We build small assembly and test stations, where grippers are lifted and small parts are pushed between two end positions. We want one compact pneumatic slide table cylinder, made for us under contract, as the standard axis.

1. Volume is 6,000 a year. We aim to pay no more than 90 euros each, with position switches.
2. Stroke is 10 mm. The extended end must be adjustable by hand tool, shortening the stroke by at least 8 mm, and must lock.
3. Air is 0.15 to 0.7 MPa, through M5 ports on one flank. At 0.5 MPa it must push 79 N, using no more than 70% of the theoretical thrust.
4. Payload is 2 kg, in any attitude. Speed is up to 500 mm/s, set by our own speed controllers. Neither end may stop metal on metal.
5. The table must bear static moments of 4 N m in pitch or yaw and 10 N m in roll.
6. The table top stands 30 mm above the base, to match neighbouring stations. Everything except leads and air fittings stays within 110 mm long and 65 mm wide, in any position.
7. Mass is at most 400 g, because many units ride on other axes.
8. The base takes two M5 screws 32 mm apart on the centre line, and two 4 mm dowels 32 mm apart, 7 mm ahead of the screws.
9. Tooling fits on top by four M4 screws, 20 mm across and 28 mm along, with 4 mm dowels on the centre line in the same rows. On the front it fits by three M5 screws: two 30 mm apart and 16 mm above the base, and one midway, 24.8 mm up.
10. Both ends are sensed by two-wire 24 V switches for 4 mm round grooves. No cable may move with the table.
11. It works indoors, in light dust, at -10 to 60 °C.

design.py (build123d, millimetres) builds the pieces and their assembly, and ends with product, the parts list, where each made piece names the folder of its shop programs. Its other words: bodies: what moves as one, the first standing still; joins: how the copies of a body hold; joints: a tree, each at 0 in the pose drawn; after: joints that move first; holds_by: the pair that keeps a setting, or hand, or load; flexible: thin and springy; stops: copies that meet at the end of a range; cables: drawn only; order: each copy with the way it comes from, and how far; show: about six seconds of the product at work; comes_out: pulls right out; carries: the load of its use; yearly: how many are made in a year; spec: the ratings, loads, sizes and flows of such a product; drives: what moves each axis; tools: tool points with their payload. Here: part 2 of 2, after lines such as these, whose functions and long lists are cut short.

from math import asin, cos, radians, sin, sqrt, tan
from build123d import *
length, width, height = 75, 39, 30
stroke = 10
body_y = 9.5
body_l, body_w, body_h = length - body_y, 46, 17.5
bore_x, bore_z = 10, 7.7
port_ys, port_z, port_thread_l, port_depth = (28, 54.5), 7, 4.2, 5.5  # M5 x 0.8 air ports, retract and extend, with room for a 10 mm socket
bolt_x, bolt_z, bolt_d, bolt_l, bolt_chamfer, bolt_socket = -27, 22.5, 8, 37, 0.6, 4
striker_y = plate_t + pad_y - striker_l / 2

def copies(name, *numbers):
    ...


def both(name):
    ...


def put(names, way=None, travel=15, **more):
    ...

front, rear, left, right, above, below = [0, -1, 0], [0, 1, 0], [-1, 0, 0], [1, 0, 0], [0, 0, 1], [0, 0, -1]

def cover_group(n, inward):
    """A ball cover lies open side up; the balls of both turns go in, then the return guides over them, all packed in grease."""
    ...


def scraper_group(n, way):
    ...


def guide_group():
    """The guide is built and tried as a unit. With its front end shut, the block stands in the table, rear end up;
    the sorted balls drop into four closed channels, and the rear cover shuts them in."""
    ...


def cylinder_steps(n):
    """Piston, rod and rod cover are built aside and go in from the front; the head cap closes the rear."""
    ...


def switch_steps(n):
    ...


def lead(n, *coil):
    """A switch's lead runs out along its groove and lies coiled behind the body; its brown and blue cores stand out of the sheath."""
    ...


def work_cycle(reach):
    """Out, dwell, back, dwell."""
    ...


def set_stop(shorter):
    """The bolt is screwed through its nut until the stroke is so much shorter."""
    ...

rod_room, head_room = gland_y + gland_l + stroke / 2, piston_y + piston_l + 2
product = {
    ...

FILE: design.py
    # Air, 0.15 to 0.7 MPa from an outside 5/2 valve: the rear port extends, the front port retracts; an outside dump valve is the stop.
    # 24 V DC, 40 mA at most, from the controller's inputs: each switch has its own two-core lead. There is no board.
    "cables": [
        *lead(1, ((14, 87, 8), (-1, 0.9, -0.35)), ((-22, 127, 4), (-1, 0.6, 0)), ((-54, 131, 4), (-1, -0.3, 0)), ((-73, 109, 4), (-0.2, -1, -0.1)),
              ((-56, 96, 1.5), (1, 0, 0)), ((-28, 108, 1.5), (0.5, 1, 0)), ((-38, 133, 1.5), (-1, 0.3, 0)), ((-60, 122, 7), (-0.5, -1, 0.7)),
              ((-63, 108, 14), (-0.1, -1, 0)), ((-64, 101, 6), (0, 0, -1))),
        *lead(2, ((12, 86, 3), (-1, 0.8, -0.2)), ((-25, 118, 4), (-1, 0.5, 0)), ((-52, 121, 1.5), (-1, -0.3, 0)), ((-68, 110, 4), (-0.2, -1, 0.2)),
              ((-55, 99, 4.5), (1, 0, 0)), ((-32, 108, 4.5), (0.5, 1, 0)), ((-39, 126, 6), (-1, 0.3, 0)), ((-54, 121, 8), (-0.6, -1, 0.4)),
              ((-58, 111, 12), (-0.2, -1, 0)), ((-60, 104, 5), (0, 0, -1))),
    ],
    "carries": [{"on": ["Table-1"], "newtons": 20}],
    "order": [
        put("Body-1"), put("Passage plug-1", front, 8), put("Cross plug-1", left, 6), put(both("Dowel"), above, 8), put("Dowel-3", left, 8),
        *cylinder_steps(1), *cylinder_steps(2),
        put(both("Floating bushing"), front, 10), put(both("Bushing screw"), front, 20),
        {"group": "plate", "steps": [put("End plate-1"), put("End bumper-1", rear, 8)]},
        put("@plate", above, 32),
        cover_group(1, rear), cover_group(2, front), scraper_group(1, front), scraper_group(2, rear), guide_group(),
        # The block drops onto its dowels and the table's channel over the plate's pilots, which are held up against its roof while the screws go in
        put("@guide", above), put(both("Guide screw"), below, 25), put(both("End plate screw"), front),
        put("Striker-1", left), put(copies("Adjuster screw", 3, 4), left, 20),
        {"group": "bolt", "steps": [put("Stop bolt-1"), put("Bolt tip-1", rear, 6)]},
        put("Adjuster holder-1", left), put(both("Adjuster screw"), left, 20), put("@bolt", front, 20), put("Lock nut-1", front, 30),
        *switch_steps(1), *switch_steps(2),
    ],
    "show": [*work_cycle(stroke), *work_cycle(stroke), *work_cycle(stroke), *set_stop(stroke / 2), *work_cycle(stroke / 2), *set_stop(0)],
    "spec": {
        "grams": 360,  # 335 for the table and 25 for the adjuster
        "size": [None, None, height],
        "mates": [["Body-1", "M5"], ["Table-1", "M4"], ["End plate-1", "M5"]],
        "volts": 24,
        "work": [{"drive": "slide", "by": "fluid", "out": "slide", "travel": stroke, "newtons": 79, "rated": 113}],  # loads use 70% of the thrust
        # The peaks of a 0.055 J blow at either end, with 0.7 MPa still pushing
        "loads": [{"in": "Body-1", "bar": 7}, {"on": "Bolt tip-1", "newtons": 470, "way": front},
                  {"on": "Striker-1", "newtons": 470, "way": rear, "at": [bolt_x, striker_y, bolt_z]}, {"on": "End bumper-1", "newtons": 420, "way": front}],
        "flows": [{"of": "air", "bar": 7, "in": [1 - body_w / 2, body_y + port, port_z], "out": [bore_x, room, bore_z + 4.5], "bore": 1.5}
                  for port, room in zip(port_ys, (rod_room, head_room))],
    },
}
